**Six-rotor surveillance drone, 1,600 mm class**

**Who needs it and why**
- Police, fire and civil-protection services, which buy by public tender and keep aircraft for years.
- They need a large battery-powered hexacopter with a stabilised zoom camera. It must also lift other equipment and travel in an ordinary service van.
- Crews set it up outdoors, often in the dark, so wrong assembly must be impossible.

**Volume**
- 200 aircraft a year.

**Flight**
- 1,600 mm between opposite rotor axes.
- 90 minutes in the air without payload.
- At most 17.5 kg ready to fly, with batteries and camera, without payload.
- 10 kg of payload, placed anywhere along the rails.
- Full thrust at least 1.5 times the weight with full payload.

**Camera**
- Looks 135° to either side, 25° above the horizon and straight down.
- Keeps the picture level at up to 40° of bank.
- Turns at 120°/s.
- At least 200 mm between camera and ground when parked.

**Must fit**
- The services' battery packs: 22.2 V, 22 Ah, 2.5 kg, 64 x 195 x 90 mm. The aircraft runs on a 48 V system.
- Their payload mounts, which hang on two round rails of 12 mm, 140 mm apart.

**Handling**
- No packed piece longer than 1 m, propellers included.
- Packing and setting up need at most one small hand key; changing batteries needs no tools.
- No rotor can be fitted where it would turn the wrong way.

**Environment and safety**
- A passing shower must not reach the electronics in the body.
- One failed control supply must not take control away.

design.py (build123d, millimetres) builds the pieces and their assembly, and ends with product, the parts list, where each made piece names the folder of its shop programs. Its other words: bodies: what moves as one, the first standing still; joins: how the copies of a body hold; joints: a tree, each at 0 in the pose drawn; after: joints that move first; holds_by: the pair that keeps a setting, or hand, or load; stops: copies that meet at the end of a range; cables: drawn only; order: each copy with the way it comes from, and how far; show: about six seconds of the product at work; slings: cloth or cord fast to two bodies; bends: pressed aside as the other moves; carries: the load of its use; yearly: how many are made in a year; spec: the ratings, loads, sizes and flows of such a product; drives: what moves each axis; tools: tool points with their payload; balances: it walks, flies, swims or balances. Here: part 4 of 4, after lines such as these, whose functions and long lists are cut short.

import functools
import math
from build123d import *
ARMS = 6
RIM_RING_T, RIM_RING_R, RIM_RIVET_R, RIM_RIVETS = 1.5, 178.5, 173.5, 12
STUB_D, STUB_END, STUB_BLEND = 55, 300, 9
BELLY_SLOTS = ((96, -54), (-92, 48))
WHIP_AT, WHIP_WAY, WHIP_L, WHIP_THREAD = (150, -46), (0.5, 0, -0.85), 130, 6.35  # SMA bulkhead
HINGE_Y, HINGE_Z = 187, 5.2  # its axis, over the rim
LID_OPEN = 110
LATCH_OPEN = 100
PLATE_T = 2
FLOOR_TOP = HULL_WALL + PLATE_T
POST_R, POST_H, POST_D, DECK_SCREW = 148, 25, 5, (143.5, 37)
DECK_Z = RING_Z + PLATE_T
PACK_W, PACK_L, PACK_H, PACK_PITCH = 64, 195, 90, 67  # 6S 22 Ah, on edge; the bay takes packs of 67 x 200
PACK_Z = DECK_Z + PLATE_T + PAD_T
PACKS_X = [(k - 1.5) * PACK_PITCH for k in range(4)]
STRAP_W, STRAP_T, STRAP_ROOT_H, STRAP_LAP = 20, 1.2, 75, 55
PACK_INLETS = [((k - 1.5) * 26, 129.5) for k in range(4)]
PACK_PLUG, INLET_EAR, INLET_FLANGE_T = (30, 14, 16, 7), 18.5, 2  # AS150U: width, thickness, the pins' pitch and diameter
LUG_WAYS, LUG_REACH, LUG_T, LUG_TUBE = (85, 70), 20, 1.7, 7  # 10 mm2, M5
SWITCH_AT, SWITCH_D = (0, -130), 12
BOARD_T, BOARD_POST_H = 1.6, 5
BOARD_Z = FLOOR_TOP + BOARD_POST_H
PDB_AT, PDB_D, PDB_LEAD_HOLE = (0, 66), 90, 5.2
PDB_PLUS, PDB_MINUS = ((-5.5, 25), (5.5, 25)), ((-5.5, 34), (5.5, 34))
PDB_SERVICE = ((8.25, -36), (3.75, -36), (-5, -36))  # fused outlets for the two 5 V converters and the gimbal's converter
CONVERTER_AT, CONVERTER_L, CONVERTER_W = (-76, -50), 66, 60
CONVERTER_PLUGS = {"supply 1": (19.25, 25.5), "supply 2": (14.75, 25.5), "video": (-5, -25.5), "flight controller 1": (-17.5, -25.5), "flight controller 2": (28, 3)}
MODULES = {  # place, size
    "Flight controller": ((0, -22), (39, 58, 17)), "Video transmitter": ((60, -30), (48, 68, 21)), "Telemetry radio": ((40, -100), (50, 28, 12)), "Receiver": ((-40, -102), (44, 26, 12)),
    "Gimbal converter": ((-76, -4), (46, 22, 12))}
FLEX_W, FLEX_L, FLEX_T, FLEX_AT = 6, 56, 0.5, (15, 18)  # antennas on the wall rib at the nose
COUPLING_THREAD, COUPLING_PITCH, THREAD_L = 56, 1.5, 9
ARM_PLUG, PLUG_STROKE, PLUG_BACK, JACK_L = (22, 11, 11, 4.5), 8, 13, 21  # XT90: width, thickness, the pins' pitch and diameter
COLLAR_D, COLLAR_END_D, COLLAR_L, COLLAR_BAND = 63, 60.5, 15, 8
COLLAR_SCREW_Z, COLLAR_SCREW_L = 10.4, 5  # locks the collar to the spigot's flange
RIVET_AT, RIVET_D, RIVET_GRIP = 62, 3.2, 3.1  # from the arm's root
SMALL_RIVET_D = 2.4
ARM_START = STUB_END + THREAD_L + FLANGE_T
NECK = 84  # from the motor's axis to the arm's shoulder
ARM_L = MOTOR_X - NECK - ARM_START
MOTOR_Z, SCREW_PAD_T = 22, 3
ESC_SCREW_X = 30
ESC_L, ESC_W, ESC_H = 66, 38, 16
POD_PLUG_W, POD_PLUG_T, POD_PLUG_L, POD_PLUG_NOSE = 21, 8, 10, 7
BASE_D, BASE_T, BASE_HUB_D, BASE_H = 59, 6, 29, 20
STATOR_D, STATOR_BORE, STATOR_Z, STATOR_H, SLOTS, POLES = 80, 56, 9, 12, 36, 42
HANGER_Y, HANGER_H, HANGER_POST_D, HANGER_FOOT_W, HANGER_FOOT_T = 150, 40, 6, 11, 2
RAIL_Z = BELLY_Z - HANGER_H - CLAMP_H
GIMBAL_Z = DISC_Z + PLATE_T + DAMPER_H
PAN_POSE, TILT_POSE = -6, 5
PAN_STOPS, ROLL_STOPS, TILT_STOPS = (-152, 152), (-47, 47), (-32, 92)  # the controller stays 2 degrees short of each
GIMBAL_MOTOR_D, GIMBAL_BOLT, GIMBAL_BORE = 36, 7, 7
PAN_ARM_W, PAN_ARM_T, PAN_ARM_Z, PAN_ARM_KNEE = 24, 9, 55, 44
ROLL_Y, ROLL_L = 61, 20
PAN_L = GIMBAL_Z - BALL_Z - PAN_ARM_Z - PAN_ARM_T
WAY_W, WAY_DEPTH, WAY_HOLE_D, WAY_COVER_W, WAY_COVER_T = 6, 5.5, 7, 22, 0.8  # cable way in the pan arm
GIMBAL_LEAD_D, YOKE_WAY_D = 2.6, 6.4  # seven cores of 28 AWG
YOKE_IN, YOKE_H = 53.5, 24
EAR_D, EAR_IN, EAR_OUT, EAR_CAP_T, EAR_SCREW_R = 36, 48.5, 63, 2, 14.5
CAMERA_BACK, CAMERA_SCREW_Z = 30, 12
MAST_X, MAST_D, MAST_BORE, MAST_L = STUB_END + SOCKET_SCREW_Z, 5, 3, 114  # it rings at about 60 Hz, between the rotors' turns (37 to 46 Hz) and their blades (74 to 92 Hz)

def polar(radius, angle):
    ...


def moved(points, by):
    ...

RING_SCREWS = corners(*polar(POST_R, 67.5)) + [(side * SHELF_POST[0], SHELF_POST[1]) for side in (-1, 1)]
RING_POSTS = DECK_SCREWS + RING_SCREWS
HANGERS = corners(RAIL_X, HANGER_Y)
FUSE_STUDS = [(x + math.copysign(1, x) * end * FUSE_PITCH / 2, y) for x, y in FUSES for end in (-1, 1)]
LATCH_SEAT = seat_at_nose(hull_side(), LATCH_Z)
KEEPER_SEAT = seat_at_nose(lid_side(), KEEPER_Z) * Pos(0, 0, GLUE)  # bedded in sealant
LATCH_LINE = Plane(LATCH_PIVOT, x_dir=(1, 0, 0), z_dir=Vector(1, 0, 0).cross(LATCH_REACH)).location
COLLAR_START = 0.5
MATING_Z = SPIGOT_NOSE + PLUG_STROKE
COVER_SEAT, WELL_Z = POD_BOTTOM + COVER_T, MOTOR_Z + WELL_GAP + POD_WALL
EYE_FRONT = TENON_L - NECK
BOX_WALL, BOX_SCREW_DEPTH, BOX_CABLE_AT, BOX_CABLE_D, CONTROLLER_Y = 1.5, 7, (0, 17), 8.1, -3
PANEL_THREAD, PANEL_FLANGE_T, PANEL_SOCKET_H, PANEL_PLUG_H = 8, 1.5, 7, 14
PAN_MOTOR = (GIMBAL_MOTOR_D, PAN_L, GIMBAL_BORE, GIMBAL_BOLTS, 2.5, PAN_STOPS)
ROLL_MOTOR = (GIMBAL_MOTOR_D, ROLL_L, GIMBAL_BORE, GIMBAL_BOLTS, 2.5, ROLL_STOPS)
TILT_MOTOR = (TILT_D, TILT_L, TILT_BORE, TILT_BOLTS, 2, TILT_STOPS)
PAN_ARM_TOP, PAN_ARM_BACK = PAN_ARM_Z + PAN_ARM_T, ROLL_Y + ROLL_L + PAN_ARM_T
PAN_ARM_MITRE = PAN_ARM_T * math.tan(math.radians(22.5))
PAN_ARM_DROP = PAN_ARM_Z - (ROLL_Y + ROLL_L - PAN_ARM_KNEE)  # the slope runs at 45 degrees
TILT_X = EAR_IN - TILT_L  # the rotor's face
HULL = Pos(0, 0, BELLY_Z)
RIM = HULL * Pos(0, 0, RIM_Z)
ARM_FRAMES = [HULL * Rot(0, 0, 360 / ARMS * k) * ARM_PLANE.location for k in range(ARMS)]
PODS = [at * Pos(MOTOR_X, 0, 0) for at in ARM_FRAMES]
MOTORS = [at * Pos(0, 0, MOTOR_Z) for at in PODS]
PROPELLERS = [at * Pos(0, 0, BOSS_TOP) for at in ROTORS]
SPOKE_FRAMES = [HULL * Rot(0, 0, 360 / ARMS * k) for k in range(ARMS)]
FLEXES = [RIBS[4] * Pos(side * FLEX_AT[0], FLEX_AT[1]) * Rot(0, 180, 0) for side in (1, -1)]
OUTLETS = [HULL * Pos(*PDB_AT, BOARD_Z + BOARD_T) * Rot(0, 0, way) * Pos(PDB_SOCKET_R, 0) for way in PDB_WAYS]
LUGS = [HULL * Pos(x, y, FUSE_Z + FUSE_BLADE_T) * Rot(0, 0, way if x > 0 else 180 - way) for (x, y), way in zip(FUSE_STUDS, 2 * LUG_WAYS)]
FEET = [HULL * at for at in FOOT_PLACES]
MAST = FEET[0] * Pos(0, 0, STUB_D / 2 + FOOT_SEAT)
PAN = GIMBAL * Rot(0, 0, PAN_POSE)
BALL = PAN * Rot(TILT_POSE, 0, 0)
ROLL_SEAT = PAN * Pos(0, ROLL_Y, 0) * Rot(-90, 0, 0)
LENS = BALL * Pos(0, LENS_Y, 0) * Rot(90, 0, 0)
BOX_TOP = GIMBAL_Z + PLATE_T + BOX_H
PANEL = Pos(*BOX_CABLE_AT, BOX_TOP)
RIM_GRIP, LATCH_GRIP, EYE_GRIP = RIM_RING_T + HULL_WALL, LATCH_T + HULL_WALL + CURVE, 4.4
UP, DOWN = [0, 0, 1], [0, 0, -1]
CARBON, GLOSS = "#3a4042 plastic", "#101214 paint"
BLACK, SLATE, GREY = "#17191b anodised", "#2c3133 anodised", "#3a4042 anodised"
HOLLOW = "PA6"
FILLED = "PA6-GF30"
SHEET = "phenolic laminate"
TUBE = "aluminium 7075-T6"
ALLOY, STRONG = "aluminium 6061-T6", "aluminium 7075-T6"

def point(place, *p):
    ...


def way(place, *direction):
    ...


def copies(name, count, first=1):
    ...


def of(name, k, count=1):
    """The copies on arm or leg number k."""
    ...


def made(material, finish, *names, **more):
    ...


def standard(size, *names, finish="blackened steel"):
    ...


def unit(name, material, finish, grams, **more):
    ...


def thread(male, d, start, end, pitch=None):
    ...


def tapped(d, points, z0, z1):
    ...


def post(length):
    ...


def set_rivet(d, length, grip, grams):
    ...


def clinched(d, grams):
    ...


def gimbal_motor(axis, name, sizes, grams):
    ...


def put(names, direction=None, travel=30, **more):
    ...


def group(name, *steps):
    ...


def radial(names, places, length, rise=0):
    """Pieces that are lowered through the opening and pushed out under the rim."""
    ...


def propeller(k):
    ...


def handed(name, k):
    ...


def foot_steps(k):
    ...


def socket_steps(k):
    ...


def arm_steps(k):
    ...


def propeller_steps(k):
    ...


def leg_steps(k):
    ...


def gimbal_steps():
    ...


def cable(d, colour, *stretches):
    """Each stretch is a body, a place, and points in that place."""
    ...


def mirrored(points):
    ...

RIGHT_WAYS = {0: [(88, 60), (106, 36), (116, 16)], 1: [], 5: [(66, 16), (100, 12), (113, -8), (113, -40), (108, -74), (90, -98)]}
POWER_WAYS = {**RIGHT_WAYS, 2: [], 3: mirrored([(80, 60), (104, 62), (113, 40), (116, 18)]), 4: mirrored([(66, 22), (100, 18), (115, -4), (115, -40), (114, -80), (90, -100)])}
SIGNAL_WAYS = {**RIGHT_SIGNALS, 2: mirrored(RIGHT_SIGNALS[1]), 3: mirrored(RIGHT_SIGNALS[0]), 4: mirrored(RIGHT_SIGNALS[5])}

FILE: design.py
def arm_cables(k):
    """The two supply leads run one on each side of the arm's rib. In the pod every lead lies in a loop, so that the cover comes 50 clear before it is unplugged."""
    arm, pod, spoke, back = ARM_FRAMES[k], PODS[k], SPOKE_FRAMES[k], STUB_END + MATING_Z
    near, plug_y, plug_z = 1 if k in RIGHT_WAYS else -1, ESC_W / 2 + POD_PLUG_L, COVER_SEAT + ESC_H / 2
    loop = lambda x, z: ((-18, 4 - x / 2, z), (2, 15 - x, z), (19 + x, 27 - x / 2, z - 1), (20 + x, 42 + x / 2, z - 4), (8 + x, 45 + x / 2, plug_z + 3), (x, 38, plug_z), (x, plug_y, plug_z))
    leads = []
    for side, colour in ((1, "red"), (-1, "black")):
        pin, z = side * ARM_PLUG[2] / 2, 16 - side * near * 2.2
        past_the_toe = [(134, 10 * near, 14), (146, 1.2 * pin, 15)] if side == near else [(126, 4 * near, 20), (134, -2 * near, 21.5), (145, pin, 22)]
        leads += [cable(4, colour, ("frame", OUTLETS[k], (25, side * 3.6, 4.1), (31, side * 3.4, 4.1)), ("frame", HULL, *[(*p, z) for p in POWER_WAYS[k]]),
                        ("frame", spoke, *past_the_toe, (172, pin, 28), (200, pin, 50)), ("frame", arm, (232, pin, 0), (back - JACK_L, pin, 0))),
                  cable(4, colour, ("frame", arm, (back + PLUG_BACK, pin, 0), (back + 60, pin, 0), (ARM_START + ARM_L / 2, pin * 0.7, 0)), ("frame", pod, (-NECK - 30, pin / 2, 2), (EYE_FRONT, pin / 2, 4), *loop(-pin, 4)))]
    y = 2.3 * near * (-1 if k > 3 else 1)  # the side of the rib that the throttle lead takes
    leads += [cable(2, "orange", ("frame", HULL, *SIGNAL_WAYS[k]), ("frame", spoke, (148, 1.3 * y, 22), (170, 1.1 * y, 31), (198, y, 53)), ("frame", arm, (232, y, 4), (back - JACK_L, y, 3.5))),
              cable(2, "orange", ("frame", arm, (back + PLUG_BACK, 0, 2.5), (back + 60, 0, 3.5)), ("frame", pod, (-NECK - 30, 0, 6), (EYE_FRONT, 0, 8), *loop(0, 8)))]
    for x in (-5.9, 0, 5.9):
        leads.append(cable(2.5, "black", ("frame", pod, (33.5, -x, MOTOR_Z + STATOR_Z - 2.5), (33.5, -x, MOTOR_Z - 3), (37 + x / 2, -14 - x, 8), (34 + x / 2, -32 - x / 2, 3), (20 + x, -46 - x / 2, -2), (8 + x, -46 - x / 2, plug_z + 3),
                                          (x, -38, plug_z), (x, -plug_y, plug_z))))
    return leads


def pack_cables():
    """The left two packs are one string, the right two the other. The front pins lead to the board, the rear ones to the string's fuse.
    The board's leads lie in loops: down to the floor, out under the arm's leads, and back over the outlets."""
    leads, (inner, _), (outer, y) = [], *PACK_INLETS[2:]
    front, rear, top, under, board = y - PACK_PLUG[2] / 2, y + PACK_PLUG[2] / 2, DECK_Z + PLUG_STROKE + JACK_L, DECK_Z + PLUG_STROKE - PLUG_BACK, BOARD_Z + BOARD_T
    (px, py), (mx, my) = moved([PDB_PLUS[1], PDB_MINUS[1]], PDB_AT)
    for lugs, hand in ((LUGS[:2], mirrored), (LUGS[2:], list)):
        lead = lambda colour, *points, start=(): leads.append(cable(6, colour, *start, ("frame", HULL, *hand(points))))
        for pack, x, colours in ((PACKS_X[2], inner, ("black", "red")), (PACKS_X[3], outer, ("red", "black"))):
            for start, pin, lift, colour in zip((pack + 3, pack + 13), (front, rear), (0, 6), colours):
                lead(colour, (start, PACK_L / 2, PACK_Z + 70), (0.9 * start + 0.1 * x, 110, PACK_Z + 68), (0.45 * start + 0.55 * x, (110 + pin) / 2, PACK_Z + 52 + lift), (x, pin, top + 12), (x, pin, top))
        lead("red", (outer, front, under), (49, 120, 11), (58, 116, 8), (70, 104, 12), (71, 90, 17), (66, 78, 21), (58, 67, 23), (47, 58, 23), (32, 57, 23), (20, 65, 25), (11, 79, 24), (px, py, board))
        lead("black", (inner, front, under), (19, 121, 16), (30, 119, 10), (41, 116, 9), (53, 109, 10), (59, 98, 13), (57, 86, 17), (50, 79, 20), (36, 77, 24), (23, 84, 26), (12, 94, 22), (mx, my, board))
        out_of = lambda lug: [("frame", lug, (LUG_REACH, 0, LUG_TUBE / 2), (LUG_REACH + 5, 0, LUG_TUBE / 2))]
        lead("black", (65, 153, 39), (60, 167, 33), (52, 170, 21), (44, 158, 14), (outer + 1, rear + 5, 16), (outer, rear, under), start=out_of(lugs[0]))
        lead("red", (103, 153, 41), (95, 164, 41), (78, 174, 38), (56, 181, 28), (36, 174, 16), (22, 158, 12), (inner + 1, rear + 5, 16), (inner, rear, under), start=out_of(lugs[1]))  # through the arm rib's window
    return leads


def service_cables():
    board = BOARD_Z + BOARD_T
    plugged, (vx, vy), (px, py) = board + 7, *BELLY_SLOTS
    *to_converters, to_gimbal = moved(PDB_SERVICE, PDB_AT)
    *supplies, video, avionics, second = moved(CONVERTER_PLUGS.values(), CONVERTER_AT)
    into_plug = lambda side: ("frame", PANEL, (12 * side, 0, PANEL_PLUG_H + 11), (2.5 * side, 0, PANEL_PLUG_H + 5), (1.6 * side, 0, PANEL_PLUG_H))
    return [
        *[cable(2, "black", ("frame", HULL, (*outlet, plugged), (k, 24 - k, 25), (-18 + k, 12 - k, 26), (-28 + k, -4 - k, 25), (-48 + k, -20 - k, 25), (*supply, plugged))) for k, outlet, supply in zip((1.25, -1.25), to_converters, supplies)],  # 48 V to the 5 V converters, a twin lead for each
        *[cable(2, colour, ("frame", HULL, (to_gimbal[0] + k, to_gimbal[1], plugged), (-10, 25 - k, 24), (-26, 20 - k, 16), (-46, 17 - k, 8), (-60 + k, 13, 9), (-64 + k, 7, 10.5))) for k, colour in ((1.25, "red"), (-1.25, "black"))],  # and to the gimbal's converter
        cable(3, "black", ("frame", HULL, (*avionics, plugged), (-88, -80, 25), (-50, -84, 25), (-20, -74, 17), (-3, -62, 13), (-3, -51, 13))),  # 5 V of the first converter and pack voltage to the flight controller
        cable(2, "black", ("frame", HULL, (*second, plugged), (-41, -50.5, 23), (-33, -55, 21), (-21, -60, 17), (-14, -57.5, 15.3), (-12, -51, 14.8))),  # and 5 V of the second converter
        cable(3, "red", ("frame", HULL, (*video, plugged), (-76, -77, 24), (-55, -79, 25), (0, -80, 24), (44, -76, 19), (52, -64, 15))),  # 12 V to the video transmitter
        cable(3, "red", ("frame", HULL, (-86, 7, 10.5), (-87, 16, 8), (px + 1, 32, 10), (px, py - 4, 10), (px, py, 4.5), (px, py, 1), (px, py, -3), (px + 6, py, -14), (-40, 30, -22)), into_plug(-1)),  # 12 V to the gimbal
        cable(3, "black", ("frame", HULL, (74, -64, 15), (80, -76, 16), (94, -72, 16), (vx, vy - 3, 10), (vx, vy, 4.5), (vx, vy, 1), (vx, vy, -3), (vx - 8, vy + 6, -15), (40, -6, -22)), into_plug(1)),  # video and gimbal commands
        cable(3, "black", ("frame", PANEL, (0, 0, -6), (0, -1, -12), (0, -7, -15), (0, -10.5, -9))),  # from the gimbal's socket to its controller
        cable(2.5, "black", ("frame", HULL, (3, 7, 13), (6, 14, 13), (24, 16, 10), (46, 13, 12), (50, 4, 15))),  # flight controller to video transmitter
        cable(2, "black", ("frame", HULL, (64, -64, 15), (72, -78, 20), (100, -72, 24), (125, -56, 24), (WHIP_AT[0] - 7, WHIP_AT[1] - 3, 21), (*WHIP_AT, FLOOR_TOP + 6))),  # its antenna
        cable(2.5, "black", ("frame", HULL, (5, -51, 13), (8, -68, 10), (26, -78, 10), (30, -86, 11))),  # telemetry radio, with its 5 V
        cable(2.5, "black", ("frame", HULL, (-6, -51, 13), (-10, -70, 10), (-26, -80, 10), (-32, -89, 11))),  # receiver, with its 5 V
        *[cable(1.2, "black", ("frame", HULL, (side * 30, -114, 11), (side * 28, -130, 11), (side * 20, -155, 16), (side * FLEX_AT[0], -165, 34)), ("frame", at, (0, -FLEX_L / 2, 1.2))) for side, at in zip((1, -1), FLEXES)],  # their antennas
        cable(2, "black", ("frame", HULL, (1, -51, 13), (1, -80, 12), (0, -112, 24), (0, -124, 25), (*SWITCH_AT, 18))),  # arming switch
        cable(2, "black", ("frame", MAST, (0, 0, MAST_L), (0, 0, MAST_L / 2), (0, 0, 10), (0, 0, 0)), ("frame", ARM_FRAMES[3], (MAST_X, 0, 26), (MAST_X, 0, 21), (MAST_X - 0.5, 2.5, 16), (MAST_X - 6, 7, 12), (232, 10, 7)),
              ("frame", HULL, (-198, -11, 54), (-168, -11, 28), (-135, -9, 24), (-90, 0, 24), (-44, 16, 26), (-16, 17, 18), (-9, 7, 13)))]  # navigation antenna


def gimbal_cables():
    """From the controller: to the pan motor, and through the hollow shafts to the roll motor, the tilt motor and the camera. A motor's lead has three phases and four cores for its encoder."""
    board, pitch, lift = BOX_TOP - BOX_WALL - 2 - BOARD_T, GIMBAL_LEAD_D / 2 + 0.05, 1.15

    def down_the_arm(x, off):
        depth = WAY_DEPTH / 2 - off
        groove, back, mitre = PAN_ARM_TOP - depth, PAN_ARM_BACK - depth, PAN_ARM_MITRE * (1 - depth / PAN_ARM_T)
        knee, hip = Vector(x, PAN_ARM_KNEE + mitre, groove), Vector(x, back, PAN_ARM_DROP + mitre)
        slope = [tuple(knee + (hip - knee) * share) for share in (0.06, 0.15, 0.3, 0.5, 0.7, 0.85, 0.94)]
        return (("frame", Pos(x, off), (0, 0, board), (0, 0, GIMBAL_Z)),
                ("pan", PAN, (x, off, PAN_ARM_TOP + 10), (x, off, PAN_ARM_TOP + 3), (x, off + 0.6, groove + 1.6), (x, off + 3, groove), (x, 9, groove), (x, 22, groove), (x, knee.Y - 10, groove), (x, knee.Y - 3, groove), *slope,
                 (x, back, hip.Z - 3), (x, back, hip.Z - 9), (x, back, 6), (x, back, 2 - off), (x, back - 1.8, -off), (x, back - 4.5, -off), (x, ROLL_Y + ROLL_L - 2, -off)))

    round_the_yoke = lambda z: ("roll", PAN * Pos(0, 0, z), (0, ROLL_Y + 10, 0), (0, ROLL_Y + 1, 0), (1.6, 56.4, 0), *[(*polar(YOKE_IN + 1.3, a), 0) for a in (82, 70, 55, 40, 28)], (51.7, 19, 0), (54, 13, 0), (57.5, 7, 0), (58, 1.6, 0), (52, 0, 0))
    return [cable(GIMBAL_LEAD_D, "black", ("frame", Pos(0, -(GIMBAL_BORE + GIMBAL_LEAD_D) / 2 + 0.2), (0, 0, board), (0, 0, GIMBAL_Z + 5), (0, 0, GIMBAL_Z))),
            cable(GIMBAL_LEAD_D, "black", *down_the_arm(0, lift), ("pan", PAN, (0, ROLL_Y + ROLL_L - 4, 1 - GIMBAL_BORE / 2))),
            cable(GIMBAL_LEAD_D, "black", *down_the_arm(-pitch, -lift), round_the_yoke(pitch), ("roll", PAN, (EAR_IN, 0, pitch + 0.3))),
            cable(GIMBAL_LEAD_D, "black", *down_the_arm(pitch, -lift), round_the_yoke(-pitch), ("tilt", BALL, (TILT_X, 0, 0), (19, 0, 0)))]


ROTOR_MOTOR = "frameless outrunner motor 8112, 110 KV, 48 V, 36 slots, 42 poles, 2 N m, 45 A peak"
LATCH = "rubber draw latch 50, EPDM, stretched by 30% when hooked, 43 N"
EACH = range(ARMS)
SOCKETS = [handed("Arm socket", k) for k in EACH]
LEG_RIBS = copies("Leg rib right", 2) + copies("Leg rib left", 2)
CLINCHED_IN = {rib: [f"Bracket nut-{n}", f"Bracket nut-{n + 2}"] for rib, n in zip(LEG_RIBS, (2, 6, 1, 5))}
TRAVEL = {name: [stop - pose for stop in stops] for name, stops, pose in (("pan", PAN_STOPS, PAN_POSE), ("roll", ROLL_STOPS, 0), ("tilt", TILT_STOPS, TILT_POSE))}
COLLAR_THREAD = (0, 0, COLLAR_START), (0, 0, THREAD_L), COUPLING_PITCH

product = {
    "name": "Hexacopter surveillance drone",
    "yearly": 200,
    "pieces": {
        **made(HOLLOW, CARBON, "Hull", "Pod"),
        **made("ASA", CARBON, "Lid"),
        **made(FILLED, CARBON, "Arm"),
        **made("PA12", GLOSS, "Mast foot", "Antenna seat", "Yoke", "Ball shell", "Ball front"),
        **made(SHEET, "#26292b plastic", "Floor plate", "Wall rib", "Support ring", "Battery deck", "Lid ring", "Contact carrier", "Jack carrier", "Screw pad", "Mount plate", "Damper disc", "Gimbal plate"),
        **made(SHEET, CARBON, "Pod cover"),
        **made("foam", "black rubber", "Battery pad", "Side pad"),
        **made(TUBE, GREY, "Leg", "Skid"),
        **made(ALLOY, GREY, "Rail"),
        **made("stainless steel 316", "stainless steel", "Mast"),  # not magnetic
        **made(ALLOY, SLATE, "Arm spigot", "Arm spigot CW", "Leg sleeve", "Tee", "Tee sleeve"),
        **made(ALLOY, SLATE, "Arm socket", "Arm socket CW", threads=[thread(True, COUPLING_THREAD, *COLLAR_THREAD)]),
        **made(ALLOY, SLATE, "Collar nut", threads=[thread(False, COUPLING_THREAD, *COLLAR_THREAD), thread(False, 3, (COLLAR_D / 2, 0, COLLAR_SCREW_Z), (COUPLING_THREAD / 2 + 0.2, 0, COLLAR_SCREW_Z))]),
        **made(ALLOY, BLACK, "Motor base", "Motor bracket", "Propeller clamp", "Propeller clamp CW", "Leg bracket", "Arm rib", "Rim ring", "Hanger backing", "Hanger foot", "Rail clamp", "Control box", "Pan arm", "Ear cap", "Tilt pivot", "Lens ring"),
        **made(STRONG, BLACK, "Motor bell", "Motor bell CW"),
        **made("aluminium 5052-H32", BLACK, "Cable cover", "Leg rib right", "Leg rib left", "Pack fence"),
        **made("stainless steel 420", "stainless steel", "Motor shaft"),
        **made("brass C360", "brass", "Hinge base", "Hinge leaf"),
        **made("FR4", "green", "Power board", "Converter board"),
        "Front cap": {"folder": "skid_cap", "material": "rubber EPDM", "finish": "#e8321e rubber"},
        **made("rubber EPDM", "black rubber", "Rear cap"),
        "Propeller CCW": unit("propeller 28 x 12 inch, anticlockwise, four holes of 3.4 on a square of 20", "carbon fibre laminate", CARBON, 85),
        "Propeller CW": unit("propeller 28 x 12 inch, clockwise, four holes of 3.4 on a square of 17", "carbon fibre laminate", CARBON, 85),
        "Stator": unit(ROTOR_MOTOR, "laminated silicon steel and copper", "copper", 144),
        "Magnet ring": unit(ROTOR_MOTOR, "steel ring with neodymium magnets", "blackened steel", 68),
        "Speed controller": unit("brushless speed controller 12S, 60 A, 80 A peak, potted, with heat sink and two sockets", "aluminium", BLACK, 74, threads=tapped(2.5, [(-ESC_SCREW_X, 0), (ESC_SCREW_X, 0)], 0, 6)),
        "Supply plug": unit("keyed plug, two poles of 60 A and two signal contacts", "PA6", "yellow plastic", 4),
        "Phase plug": unit("keyed plug MR60, three poles, 60 A", "PA6", "yellow plastic", 4),
        "Battery": unit("lithium polymer pack 6S 22.2 V 22 Ah, with protection board and thermistor", "lithium cells", "#23262a plastic", 2500),
        "Fuse": unit("bolt-down MIDI fuse 100 A, 58 V, M5", "PA6 and tinned copper", "pink plastic", 4),
        "Fuse lug": unit("bare ring terminal 10 mm2, M5", "copper, tinned", "tin", 3),
        "Gasket": unit("strip 6 x 5 of semi-closed EPDM foam, 5 kPa, on adhesive tape 0.5, laid round the hatch and butt-joined", "foam", "black rubber", 4),
        "Lid stay": unit("polyester check strap 10 x 0.8, with a hole at each end, 1 kN", "fabric", "black fabric", 4),
        "Lid stop": unit("nylon spacer 3.2 x 8 x 4", "PA6", "black plastic", 0.2),
        "Belly grommet": unit("oval rubber grommet for a slot of 24 x 8 in a 2.5 mm panel", "rubber", "black rubber", 1),
        "Arm rivet": set_rivet(RIVET_D, 6, RIVET_GRIP, 0.34), "Rim rivet": set_rivet(RIVET_D, 8, RIM_GRIP, 0.4),
        "Latch rivet": set_rivet(SMALL_RIVET_D, 8, LATCH_GRIP, 0.2), "Bracket rivet": set_rivet(SMALL_RIVET_D, 8, EYE_GRIP, 0.2),
        "Hinge nut": clinched(2.5, 0.35), "Bracket nut": clinched(4, 0.7),
        "Strap root": unit("loop tape 20 x 350", "fabric", "black fabric", 4.5),
        "Battery strap": unit("hook tape 20 x 350", "fabric", "black fabric", 4.5),
        "Flight controller": unit("flight controller 5 V 3 W, with two supply inputs, each behind its own diode, gyroscopes, accelerometers and barometer", "aluminium", "aluminium", 46),
        "Video transmitter": unit("video transmitter 12 V 8 W, with fan", "aluminium", "aluminium", 70),
        "Telemetry radio": unit("telemetry radio 5 V 1 W", "aluminium", "aluminium", 22),
        "Receiver": unit("radio control receiver 5 V 0.5 W", "ABS", "black plastic", 12),
        "Gimbal converter": unit("step-down converter, 18 to 80 V in, 12 V 8 A out, short-circuit proof", "aluminium", "aluminium", 25),
        "Flex antenna": unit("flexible film antenna 56 x 6, self-adhesive, with coaxial lead", "polyimide", "black plastic", 1),
        "Navigation antenna": unit("satellite receiver with compass, 5 V 0.5 W", "ABS", "#3c4448 plastic", 34),
        "Whip antenna": unit("whip antenna with SMA bulkhead", "TPE", "black plastic", 14, threads=[thread(True, WHIP_THREAD, (0, 0, 0), (0, 0, FLOOR_TOP + 6), 0.706)]),
        "Antenna nut": unit("SMA nut 1/4-36", "brass", "brass", 0.5, threads=[thread(False, WHIP_THREAD, (0, 0, 0), (0, 0, 2), 0.706)]),
        "Arming switch": unit("arming push button M12, 5 V, lit", "brass", "black plastic", 8, threads=[thread(True, SWITCH_D, (0, 0, 0), (0, 0, -10), 0.75)]),
        "Switch nut": unit("panel nut M12 x 0.75", "brass", "nickel", 1, threads=[thread(False, SWITCH_D, (0, 0, 0), (0, 0, 2), 0.75)]),
        "Outlet": unit("XT60PW board socket, 60 A", "PA6", "yellow plastic", 4),
        "Outlet plug": unit("XT60 plug, 60 A", "PA6", "yellow plastic", 4),
        "Pack socket": unit("AS150U anti-spark socket, 150 A", "PA6", "black plastic", 12),
        "Pack plug": unit("AS150U panel plug with flange, 150 A", "PA6", "black plastic", 12),
        "Arm jack": unit("XT90 2+2 socket with a floating flange, 90 A and two signal contacts", "PA6", "yellow plastic", 8),
        "Arm plug": unit("XT90 2+2 plug, 90 A and two signal contacts", "PA6", "yellow plastic", 7),
        "Latch base": unit(LATCH, "stainless steel", "blackened steel", 4),
        "Latch strap": unit(LATCH, "rubber", "black rubber", 1),
        "Latch keeper": unit("keeper for a draw latch 50", "stainless steel", "blackened steel", 3),
        "Damper": unit("hollow silicone damping ball 11 x 9, 30 Shore A, for holes of 5", "silicone", "black rubber", 0.3),
        "Gimbal controller": unit("three-axis gimbal controller 12 V, 1.5 A a motor", "FR4", "green", 9),
        **gimbal_motor("Pan", "gimbal motor 3510 with encoder, hollow shaft, 12 V, 0.12 N m", PAN_MOTOR, 78),
        **gimbal_motor("Roll", "gimbal motor 3506 with encoder, hollow shaft, 12 V, 0.1 N m", ROLL_MOTOR, 62),
        **gimbal_motor("Tilt", "gimbal motor 2206 with encoder, hollow shaft, 12 V, 0.04 N m", TILT_MOTOR, 34),
        "Camera": unit("10x zoom block camera with gyroscope, 12 V 3 W", "ABS", "#0c0d10 plastic", 110, threads=tapped(2, [(0, -CAMERA_SCREW_Z), (0, CAMERA_SCREW_Z)], 0, 4)),
        "Window": unit("coated optical window 41 x 2", "glass", "#3a302c clear", 6.6),
        "Ring post": post(POST_H), "Deck post": post(POST_H + PLATE_T), "Mount post": post(HANGER_H),
        "Hanger post": unit("aluminium spacer 3.2 x 6 x 38", "aluminium", BLACK, 2.1),
        "Gimbal socket": unit("panel socket M8, eight poles, 5 A on its supply pins", "brass", "nickel", 3, threads=[thread(True, PANEL_THREAD, (0, 0, 0), (0, 0, -6), 0.5)]),
        "Gimbal socket nut": unit("panel nut M8 x 0.5", "brass", "nickel", 0.6, threads=[thread(False, PANEL_THREAD, (0, 0, 0), (0, 0, 2), 0.5)]),
        "Gimbal plug": unit("keyed push-pull plug, eight poles, 5 A on its supply pins", "PA6", "black plastic", 2),
        "Cable bush": unit("nylon bush 6 x 7 x 3.5", "PA6", "white plastic", 0.1),
        "Board spacer": unit("nylon spacer 3.2 x 6 x 5", "PA6", "white plastic", 0.1),
        "Wave washer": unit("wave spring washer 12 x 15.5 x 0.2, 25 N", "spring steel", "steel", 0.1, flexible=True),
        "Circlip": unit("shaft circlip DIN 471 12 x 1", "spring steel", "blackened steel", 0.5, flexible=True),
        **standard("BEARING 6901", "Bearing outer ring", "Bearing inner ring", finish="steel"),
        **standard("BEARING 688", "Pivot outer ring", "Pivot inner ring", finish="steel"),
        **standard("ORING 47x1.5", "O-ring", finish="black rubber"),
        **standard("ISO2338 3x4", "Key pin", finish="steel"),
        **standard("ISO2338 3x35", "Hinge pin", finish="steel"),
        # Screws that don't end in a nylon-insert nut or in plastic are set with thread locker; those that pass through hull or lid are bedded in sealant.
        **standard("ISO4026 M3x5", "Collar screw"),
        **standard("ISO7380 M2.5x6", "Controller screw", "Pan stator screw", "Hinge screw"),
        **standard("ISO7380 M2.5x8", "Leaf screw", "Keeper screw", "Box screw", "Foot screw", "Inlet screw"),
        **standard("ISO7380 M3x6", "Socket screw"),
        **standard("ISO7380 M3x8", "Ring screw", "Post screw"),
        **standard("ISO7380 M3x10", "Floor screw", "Deck screw"),
        **standard("ISO7380 M3x12", "Fence screw", "Stay screw"),
        **standard("ISO7380 M3x16", "Board screw"),
        **standard("ISO7380 M3x30", "Sleeve screw", "Tee bolt"),
        **standard("ISO7380 M5x16", "Fuse stud", finish="stainless steel"),
        **standard("ISO4762 M2x6", "Cable cover screw", "Tilt stator screw", "Tilt rotor screw", "Camera screw"),
        **standard("ISO4762 M2.5x8", "Yoke screw"),
        **standard("ISO4762 M2.5x10", "Pan arm screw"),
        **standard("ISO4762 M3x10", "Tee screw"),
        **standard("ISO4762 M3x14", "Propeller screw"),
        **standard("ISO4762 M3x25", "Clamp screw"),
        **standard("ISO4762 M3x65", "Hanger screw"),
        **standard("ISO4762 M4x8", "Motor screw"),
        **standard("ISO4762 M4x12", "Bracket screw"),
        **standard("ISO4762 M4x30", "Leg bolt"),
        **standard("TAPPING 2.2x6.5", "Mast screw", "Cover screw", "Ear screw", "Pivot screw"),
        **standard("TAPPING 2.2x9.5", "Ball screw"),
        **standard("ISO7089 M3", "Stay washer", finish="stainless steel"),
        **standard("ISO4032 M5", "Stud nut", finish="stainless steel"),
        **standard("ISO10511 M2.5", "Leaf nut", "Keeper nut", "Inlet nut", finish="stainless steel"),
        **standard("ISO10511 M3", "Board nut", "Sleeve nut", "Mount nut", "Tee nut", "Stay nut"),
        **standard("ISO10511 M4", "Leg nut"),
        **standard("ISO7040 M5", "Fuse nut", finish="stainless steel"),
    },
    "bodies": {
        "frame": ["Hull-1"],
        **{f"rotor {k + 1}": [propeller(k), *of("Propeller screw", k, 4), *of("Bearing inner ring", k, 2), handed("Motor bell", k), handed("Propeller clamp", k), *[f"{name}-{k + 1}" for name in ("Motor shaft", "Wave washer", "Circlip", "Magnet ring")]] for k in EACH},
        "pan": ["Pan rotor-1", "Pan arm-1", "Cable bush-1", "Cable cover-1", "Roll stator-1", *copies("Pan arm screw", 8), *copies("Cable cover screw", 2)],
        "roll": ["Roll rotor-1", "Yoke-1", "Tilt stator-1", "Tilt pivot-1", "Pivot inner ring-1", *copies("Yoke screw", 4), *copies("Ear cap", 2), *copies("Ear screw", 4), *copies("Tilt stator screw", 4), *copies("Pivot screw", 2)],
        "tilt": ["Tilt rotor-1", "Ball shell-1", "Ball front-1", "Camera-1", "Lens ring-1", "Window-1", "Pivot outer ring-1", *copies("Tilt rotor screw", 4), *copies("Camera screw", 2), *copies("Ball screw", 4)],
        "lid": ["Lid-1", "Lid ring-1", "Hinge leaf-1", "Latch keeper-1", *copies("Leaf screw", 2), *copies("Leaf nut", 2), *copies("Keeper screw", 2), *copies("Keeper nut", 2), *copies("Stay screw", 2, 3), *copies("Stay washer", 2, 3), *copies("Stay nut", 2)],
        "latch": ["Latch strap-1"],
    },
    "joins": [
        *[[name, "Hull-1", "glue"] for name in ["Floor plate-1", "Rim ring-1", *copies("Wall rib", ARMS), *copies("Arm rib", ARMS), *LEG_RIBS, *SOCKETS, *copies("Hanger backing", 4)]],  # nylon is flamed and primed first
        *[[name, "Rim ring-1", "glue"] for name in ["Gasket-1", "Lid stop-1", *copies("Arm rib", ARMS), *LEG_RIBS]],
        *[[name, "Floor plate-1", "glue"] for name in [*copies("Arm rib", ARMS), *[f"{name}-1" for name in MODULES]]],
        *[[name, "Wall rib-5", "glue"] for name in copies("Flex antenna", 2)],
        *[[name, "Rim ring-1", "press"] for name in copies("Hinge nut", 2)],
        *[[name, rib, "press"] for rib, names in CLINCHED_IN.items() for name in names],
        *[[f"{a}-{k + 1}", f"{b}-{k + 1}", how] for k in EACH for a, b, how in (
            ("Pod", "Arm", "glue"), ("Motor bracket", "Arm", "glue"), ("Arm plug", "Contact carrier", "glue"), ("Stator", "Motor base", "glue"))],
        *[[f"Motor shaft-{k + 1}", handed("Motor bell", k), "press"] for k in EACH],
        *[[f"{a}-{k + 1}", handed(b, k), "glue"] for k in EACH for a, b in (("Arm rib", "Arm socket"), ("Jack carrier", "Arm socket"), ("Contact carrier", "Arm spigot"), ("Arm", "Arm spigot"), ("Magnet ring", "Motor bell"))],
        *[[name, SOCKETS[k], "press"] for k in EACH for name in of("Key pin", k, 2)],
        *[[f"{plug}-{n + 1}", f"{socket}-{n + 1}", "press"] for plug, socket, count in (
            ("Arm plug", "Arm jack", ARMS), ("Outlet plug", "Outlet", ARMS), ("Supply plug", "Speed controller", ARMS), ("Phase plug", "Speed controller", ARMS), ("Pack socket", "Pack plug", 4), ("Gimbal plug", "Gimbal socket", 1))
          for n in range(count)],  # held by their sprung contacts, and parted by hand
        *[[name, f"Motor base-{k + 1}", "press"] for k in EACH for name in of("Bearing outer ring", k, 2)],
        *[[of("Bearing inner ring", k, 2)[1], f"Motor shaft-{k + 1}", "press"] for k in EACH],  # a push fit, along which the wave washer takes up the play
        *[[name, f"Pod-{k + 1}", "glue"] for k in EACH for name in of("Screw pad", k, 2)],
        *[[name, "Power board-1", "solder"] for name in copies("Outlet", ARMS)],
        *[[name, "Support ring-1", "glue"] for name in copies("Fuse stud", 4)],  # set in epoxy, so that they stand still when a fuse is changed
        *[[f"{a}-{n}", f"{b}-{n}", how] for n in (1, 2) for a, b, how in (
            ("Leg", "Leg sleeve", "glue"), ("Tee", "Leg", "clamp"), ("Tee sleeve", "Tee", "glue"), ("Skid", "Tee sleeve", "glue"), ("Front cap", "Skid", "press"), ("Rear cap", "Skid", "press"))],
        *[[f"Rail clamp-{n + 1}", f"Rail-{n % 4 // 2 + 1}", "clamp"] for n in range(8)],
        ["Battery pad-1", "Battery deck-1", "glue"], *[[*pair, "glue"] for pair in zip(copies("Side pad", 5), ["Pack fence-2", *copies("Battery", 4)])],
        *[[f"{a}-{n}", b, "tie"] for n in range(1, 5) for a, b in (("Strap root", "Battery deck-1"), ("Battery strap", f"Strap root-{n}"))],  # closed by hook and loop
        ["Hinge pin-1", "Hinge base-1", "press"], ["Lid ring-1", "Lid-1", "glue"], ["Mast-1", "Mast foot-1", "glue"], ["Antenna seat-1", "Mast-1", "glue"], ["Navigation antenna-1", "Antenna seat-1", "glue"],
        ["Gimbal controller-1", "Control box-1", "glue"], ["Cable bush-1", "Pan arm-1", "glue"], ["Pivot outer ring-1", "Ball shell-1", "glue"], ["Lens ring-1", "Ball front-1", "glue"], ["Window-1", "Lens ring-1", "glue"],
    ],

    "joints": [
        *[{"name": f"rotor {k + 1}", "type": "hinge", "on": "frame", "moves": f"rotor {k + 1}", "at": point(MOTORS[k], 0, 0, BASE_H / 2), "axis": way(MOTORS[k])} for k in EACH],
        {"name": "pan", "type": "hinge", "on": "frame", "moves": "pan", "at": [0, 0, GIMBAL_Z - PAN_L / 2], "axis": UP, "range": TRAVEL["pan"]},
        {"name": "roll", "type": "hinge", "on": "pan", "moves": "roll", "at": point(ROLL_SEAT, 0, 0, ROLL_L / 2), "axis": way(ROLL_SEAT), "range": TRAVEL["roll"]},
        {"name": "tilt", "type": "hinge", "on": "roll", "moves": "tilt", "at": point(BALL), "axis": way(PAN, 1, 0, 0), "range": TRAVEL["tilt"]},
        {"name": "latch", "type": "hinge", "on": "frame", "moves": "latch", "at": point(HULL * LATCH_LINE), "axis": [1, 0, 0], "range": [0, LATCH_OPEN], "holds_by": ["Latch strap-1", "Latch keeper-1"]},
        {"name": "lid", "type": "hinge", "on": "frame", "moves": "lid", "at": point(RIM, 0, HINGE_Y, HINGE_Z), "axis": [-1, 0, 0], "range": [0, LID_OPEN], "after": {"latch": LATCH_OPEN}, "holds_by": "hand"},
    ],
    "slings": [[name, "frame", "lid"] for name in copies("Lid stay", 2)],
    "stops": [{"joint": "lid", "at": 0, "between": ["Lid ring-1", "Lid stop-1"]}, {"joint": "latch", "at": LATCH_OPEN, "between": ["Latch strap-1", "Latch base-1"]},
              *[{"joint": name, "at": end, "between": [f"{name.title()} rotor-1", f"{name.title()} stator-1"]} for name, ends in TRAVEL.items() for end in ends]],
    "bends": [["Latch strap-1", "Latch keeper-1"]],
    "drives": [
        *[{"joint": f"rotor {k + 1}", "by": [f"Stator-{k + 1}", f"Magnet ring-{k + 1}"], "rated": 2.0, "peak": 3.9, "speed": 24000} for k in EACH],
        {"joint": "pan", "by": ["Pan stator-1", "Pan rotor-1"], "rated": 0.12, "peak": 0.3, "speed": 120},
        {"joint": "roll", "by": ["Roll stator-1", "Roll rotor-1"], "rated": 0.1, "peak": 0.2, "speed": 120},
        {"joint": "tilt", "by": ["Tilt stator-1", "Tilt rotor-1"], "rated": 0.04, "peak": 0.1, "speed": 120},
    ],
    "tools": [{"on": "Camera-1", "at": point(LENS), "payload_kg": 0}, {"on": "Rail-1", "at": [0, 0, RAIL_Z], "payload_kg": 10}],
    "carries": [{"on": ["Rail-1", "Rail-2"], "newtons": 100}],
    "balances": True,
    # 48 V (44.4 nominal, 50.4 full): four 6S 22 Ah packs in two strings of two, each string through a 100 A fuse, 150 A plugs and 8 AWG silicone leads to the power board.
    #   43 A in hover without payload, 80 A at 30 kg, 235 A for seconds at full thrust.
    #   Each rotor: 40 A fuse on the power board, XT60 outlet, 12 AWG pair, XT90 contacts in the coupling, plug, 60 A speed controller in the pod, plug, three phase leads; 39 A peak. No brakes or encoders.
    #   Each speed controller takes its throttle from the flight controller, by a twisted pair through the coupling's signal contacts.
    # 12 V, 8 A, from the gimbal converter, behind its own 3 A fuse: the gimbal controller, 4.8 A peak, which drives the three gimbal motors and reads their encoders and the camera through the hollow shafts.
    # 12 V, 1 A, from the converter board, on the first 5 V converter's feed and behind its own fuse: video transmitter, 0.7 A, with the whip antenna.
    # 5 V, 2 A, from two converters of the converter board, each with its own fused outlet, its own leads and a diode at the flight controller, either of which carries the 1 A of the flight controller, satellite receiver, telemetry radio, receiver and arming switch.
    # The telemetry radio and the receiver have film antennas behind the nose, which radiate through the nylon hull; in carbon they would stand outside
    # Stop: the radio's motor cut takes all throttle signals away, and so does a second one over the telemetry link; only the radio starts the rotors. The arming switch is a safety switch, pressed while they stand; the pack plugs cut the supply.
    "cables": [*[lead for k in EACH for lead in arm_cables(k)], *pack_cables(), *service_cables(), *gimbal_cables()],
    "order": [
        put("Hull-1"),
        put(["Latch base-1", "Latch strap-1"], way(LATCH_SEAT)), put(copies("Latch rivet", 2), way(LATCH_SEAT), 15),
        *radial(copies("Hanger backing", 4), HANGERS, 30, 5), put(copies("Belly grommet", 2), DOWN, 10),
        *radial(copies("Arm rib", ARMS), [polar(1, 360 / ARMS * k) for k in EACH], 100),
        *[group(rib.lower(), put(rib), put(nuts, UP, 10)) for rib, nuts in CLINCHED_IN.items()], *radial([f"@{rib.lower()}" for rib in LEG_RIBS], 2 * [(1, 0), (-1, 0)], 35),
        *radial(copies("Wall rib", ARMS), [polar(1, 360 / ARMS * (k + 0.5)) for k in EACH], 12),
        put(copies("Leg bracket", 2), DOWN), put(copies("Bracket screw", 8), DOWN, 50),
        *[step for k in EACH for step in socket_steps(k)],
        *[step for k in (0, 1) for step in foot_steps(k)],
        put("Floor plate-1", UP, 150), *radial(copies("Flex antenna", 2), 2 * [(0, -1)], 25),
        group("rim", put("Rim ring-1"), put(copies("Hinge nut", 2), DOWN, 10)), put("@rim", UP), put(copies("Rim rivet", RIM_RIVETS), UP, 15),
        put("Hinge base-1", UP), put(copies("Hinge screw", 2), UP, 15),
        put(copies("Ring post", len(RING_POSTS)) + copies("Deck post", 4), UP, 150), put(copies("Floor screw", len(RING_POSTS) + 4), DOWN, 60),
        put(copies("Board screw", 8), DOWN, 60), put(copies("Board spacer", 8), UP, 150),
        group("power board", put("Power board-1"), put(copies("Outlet", ARMS), UP), *[put(of("Outlet plug", k), way(OUTLETS[k], 1, 0, 0), 15) for k in EACH]),
        put("@power board", UP, 150), put("Converter board-1", UP, 150), put(copies("Board nut", 8), UP, 150), put([f"{name}-1" for name in MODULES], UP, 150),
        put("Arming switch-1", DOWN), put("Switch nut-1", UP, 150), put("Whip antenna-1", DOWN), put("Antenna nut-1", UP, 150),
        *[step for k in (0, 1) for step in leg_steps(k)],
        group("mast", put("Mast-1"), put("Antenna seat-1", way(MAST)), put("Navigation antenna-1", way(MAST))), put("@mast", way(MAST)),
        *[put(of("Mast screw", k), way(at, 1, 0, 0), 12) for k, at in enumerate(FEET)],
        *gimbal_steps(),  # every lead is plugged in before ring and deck close the bay
        group("ring", put("Support ring-1"), put(copies("Pack plug", 4), UP), put(copies("Inlet screw", 8), UP), put(copies("Inlet nut", 8), DOWN), put(copies("Fuse stud", 4), DOWN), put(copies("Stud nut", 4), UP)),
        put("@ring", UP, 150), put(copies("Ring screw", len(RING_SCREWS)), UP, 150),
        put(copies("Fuse", 2), UP, 150), *radial(copies("Fuse lug", 4), FUSE_STUDS, 20, 15), put(copies("Fuse nut", 4), UP, 150),
        group("deck", put("Battery deck-1"), put(copies("Strap root", 4), DOWN, STRAP_ROOT_H + 5), put("Battery pad-1", UP)), put("@deck", UP, 150), put(copies("Deck screw", 4), UP, 150),
        group("fence", put("Pack fence-2"), put("Side pad-1", [1, 0, 0], 10)), put("@fence", UP, 150), put("Pack fence-1", UP, 150),
        put(copies("Fence screw", 2), UP, 150), put(copies("Stay washer", 2), UP, 150), put(copies("Stay screw", 2), UP, 150),
        *[step for k in EACH for step in arm_steps(k)],
        *[step for n in range(1, 5) for step in (group(f"pack {n}", put(f"Battery-{n}"), put(f"Side pad-{n + 1}", [1, 0, 0], 10)), put(f"@pack {n}", UP, 120))],
        put(copies("Battery strap", 4), UP, 120), put(copies("Pack socket", 4), UP, 120), put("Gasket-1", UP), put("Lid stop-1", UP),
        group("lid", put("Lid ring-1"), put("Hinge leaf-1", DOWN), put(copies("Leaf screw", 2), DOWN), put(copies("Leaf nut", 2), UP),
              put(copies("Stay washer", 2, 3), DOWN), put(copies("Stay screw", 2, 3), DOWN), put(copies("Stay nut", 2), UP), put("Lid-1", UP, 40),
              put("Latch keeper-1", way(KEEPER_SEAT)), put(copies("Keeper screw", 2), way(KEEPER_SEAT), 15), put(copies("Keeper nut", 2), path=[way(KEEPER_SEAT, 0, 0, -8), [0, 30, 0], [0, 0, -50]])),
        put("@lid", UP, 60), put("Hinge pin-1", [1, 0, 0], 50),
        put(copies("Lid stay", 2), in_place="threaded"),  # laid under their screws while the lid stands open
        *[step for k in EACH for step in propeller_steps(k)],
    ],
    "show": [
        {"move": {**{f"rotor {k + 1}": (-1) ** k * 720 for k in EACH}, "tilt": 45}, "seconds": 1.5, "steady": True},
        {"move": {**{f"rotor {k + 1}": (-1) ** k * 1800 for k in EACH}, "pan": 110, "tilt": 80, "roll": 25}, "seconds": 1.5, "steady": True},
        {"move": {**{f"rotor {k + 1}": (-1) ** k * 3240 for k in EACH}, "pan": -90, "tilt": 20, "roll": -25}, "seconds": 2, "steady": True},
        {"move": {**{f"rotor {k + 1}": (-1) ** k * 3960 for k in EACH}, "pan": 0, "tilt": 0, "roll": 0}, "seconds": 1, "steady": True},
    ],
    "spec": {
        "grams": 6800 + 4 * 2500 + 700,
        "volts": 48, "watts": 1900, "run_hours": 1.5,
        "loads": [{"on": handed("Motor bell", k), "newtons": 90, "way": way(MOTORS[k]), "at": point(PROPELLERS[k])} for k in (0, 1)],
    },
}
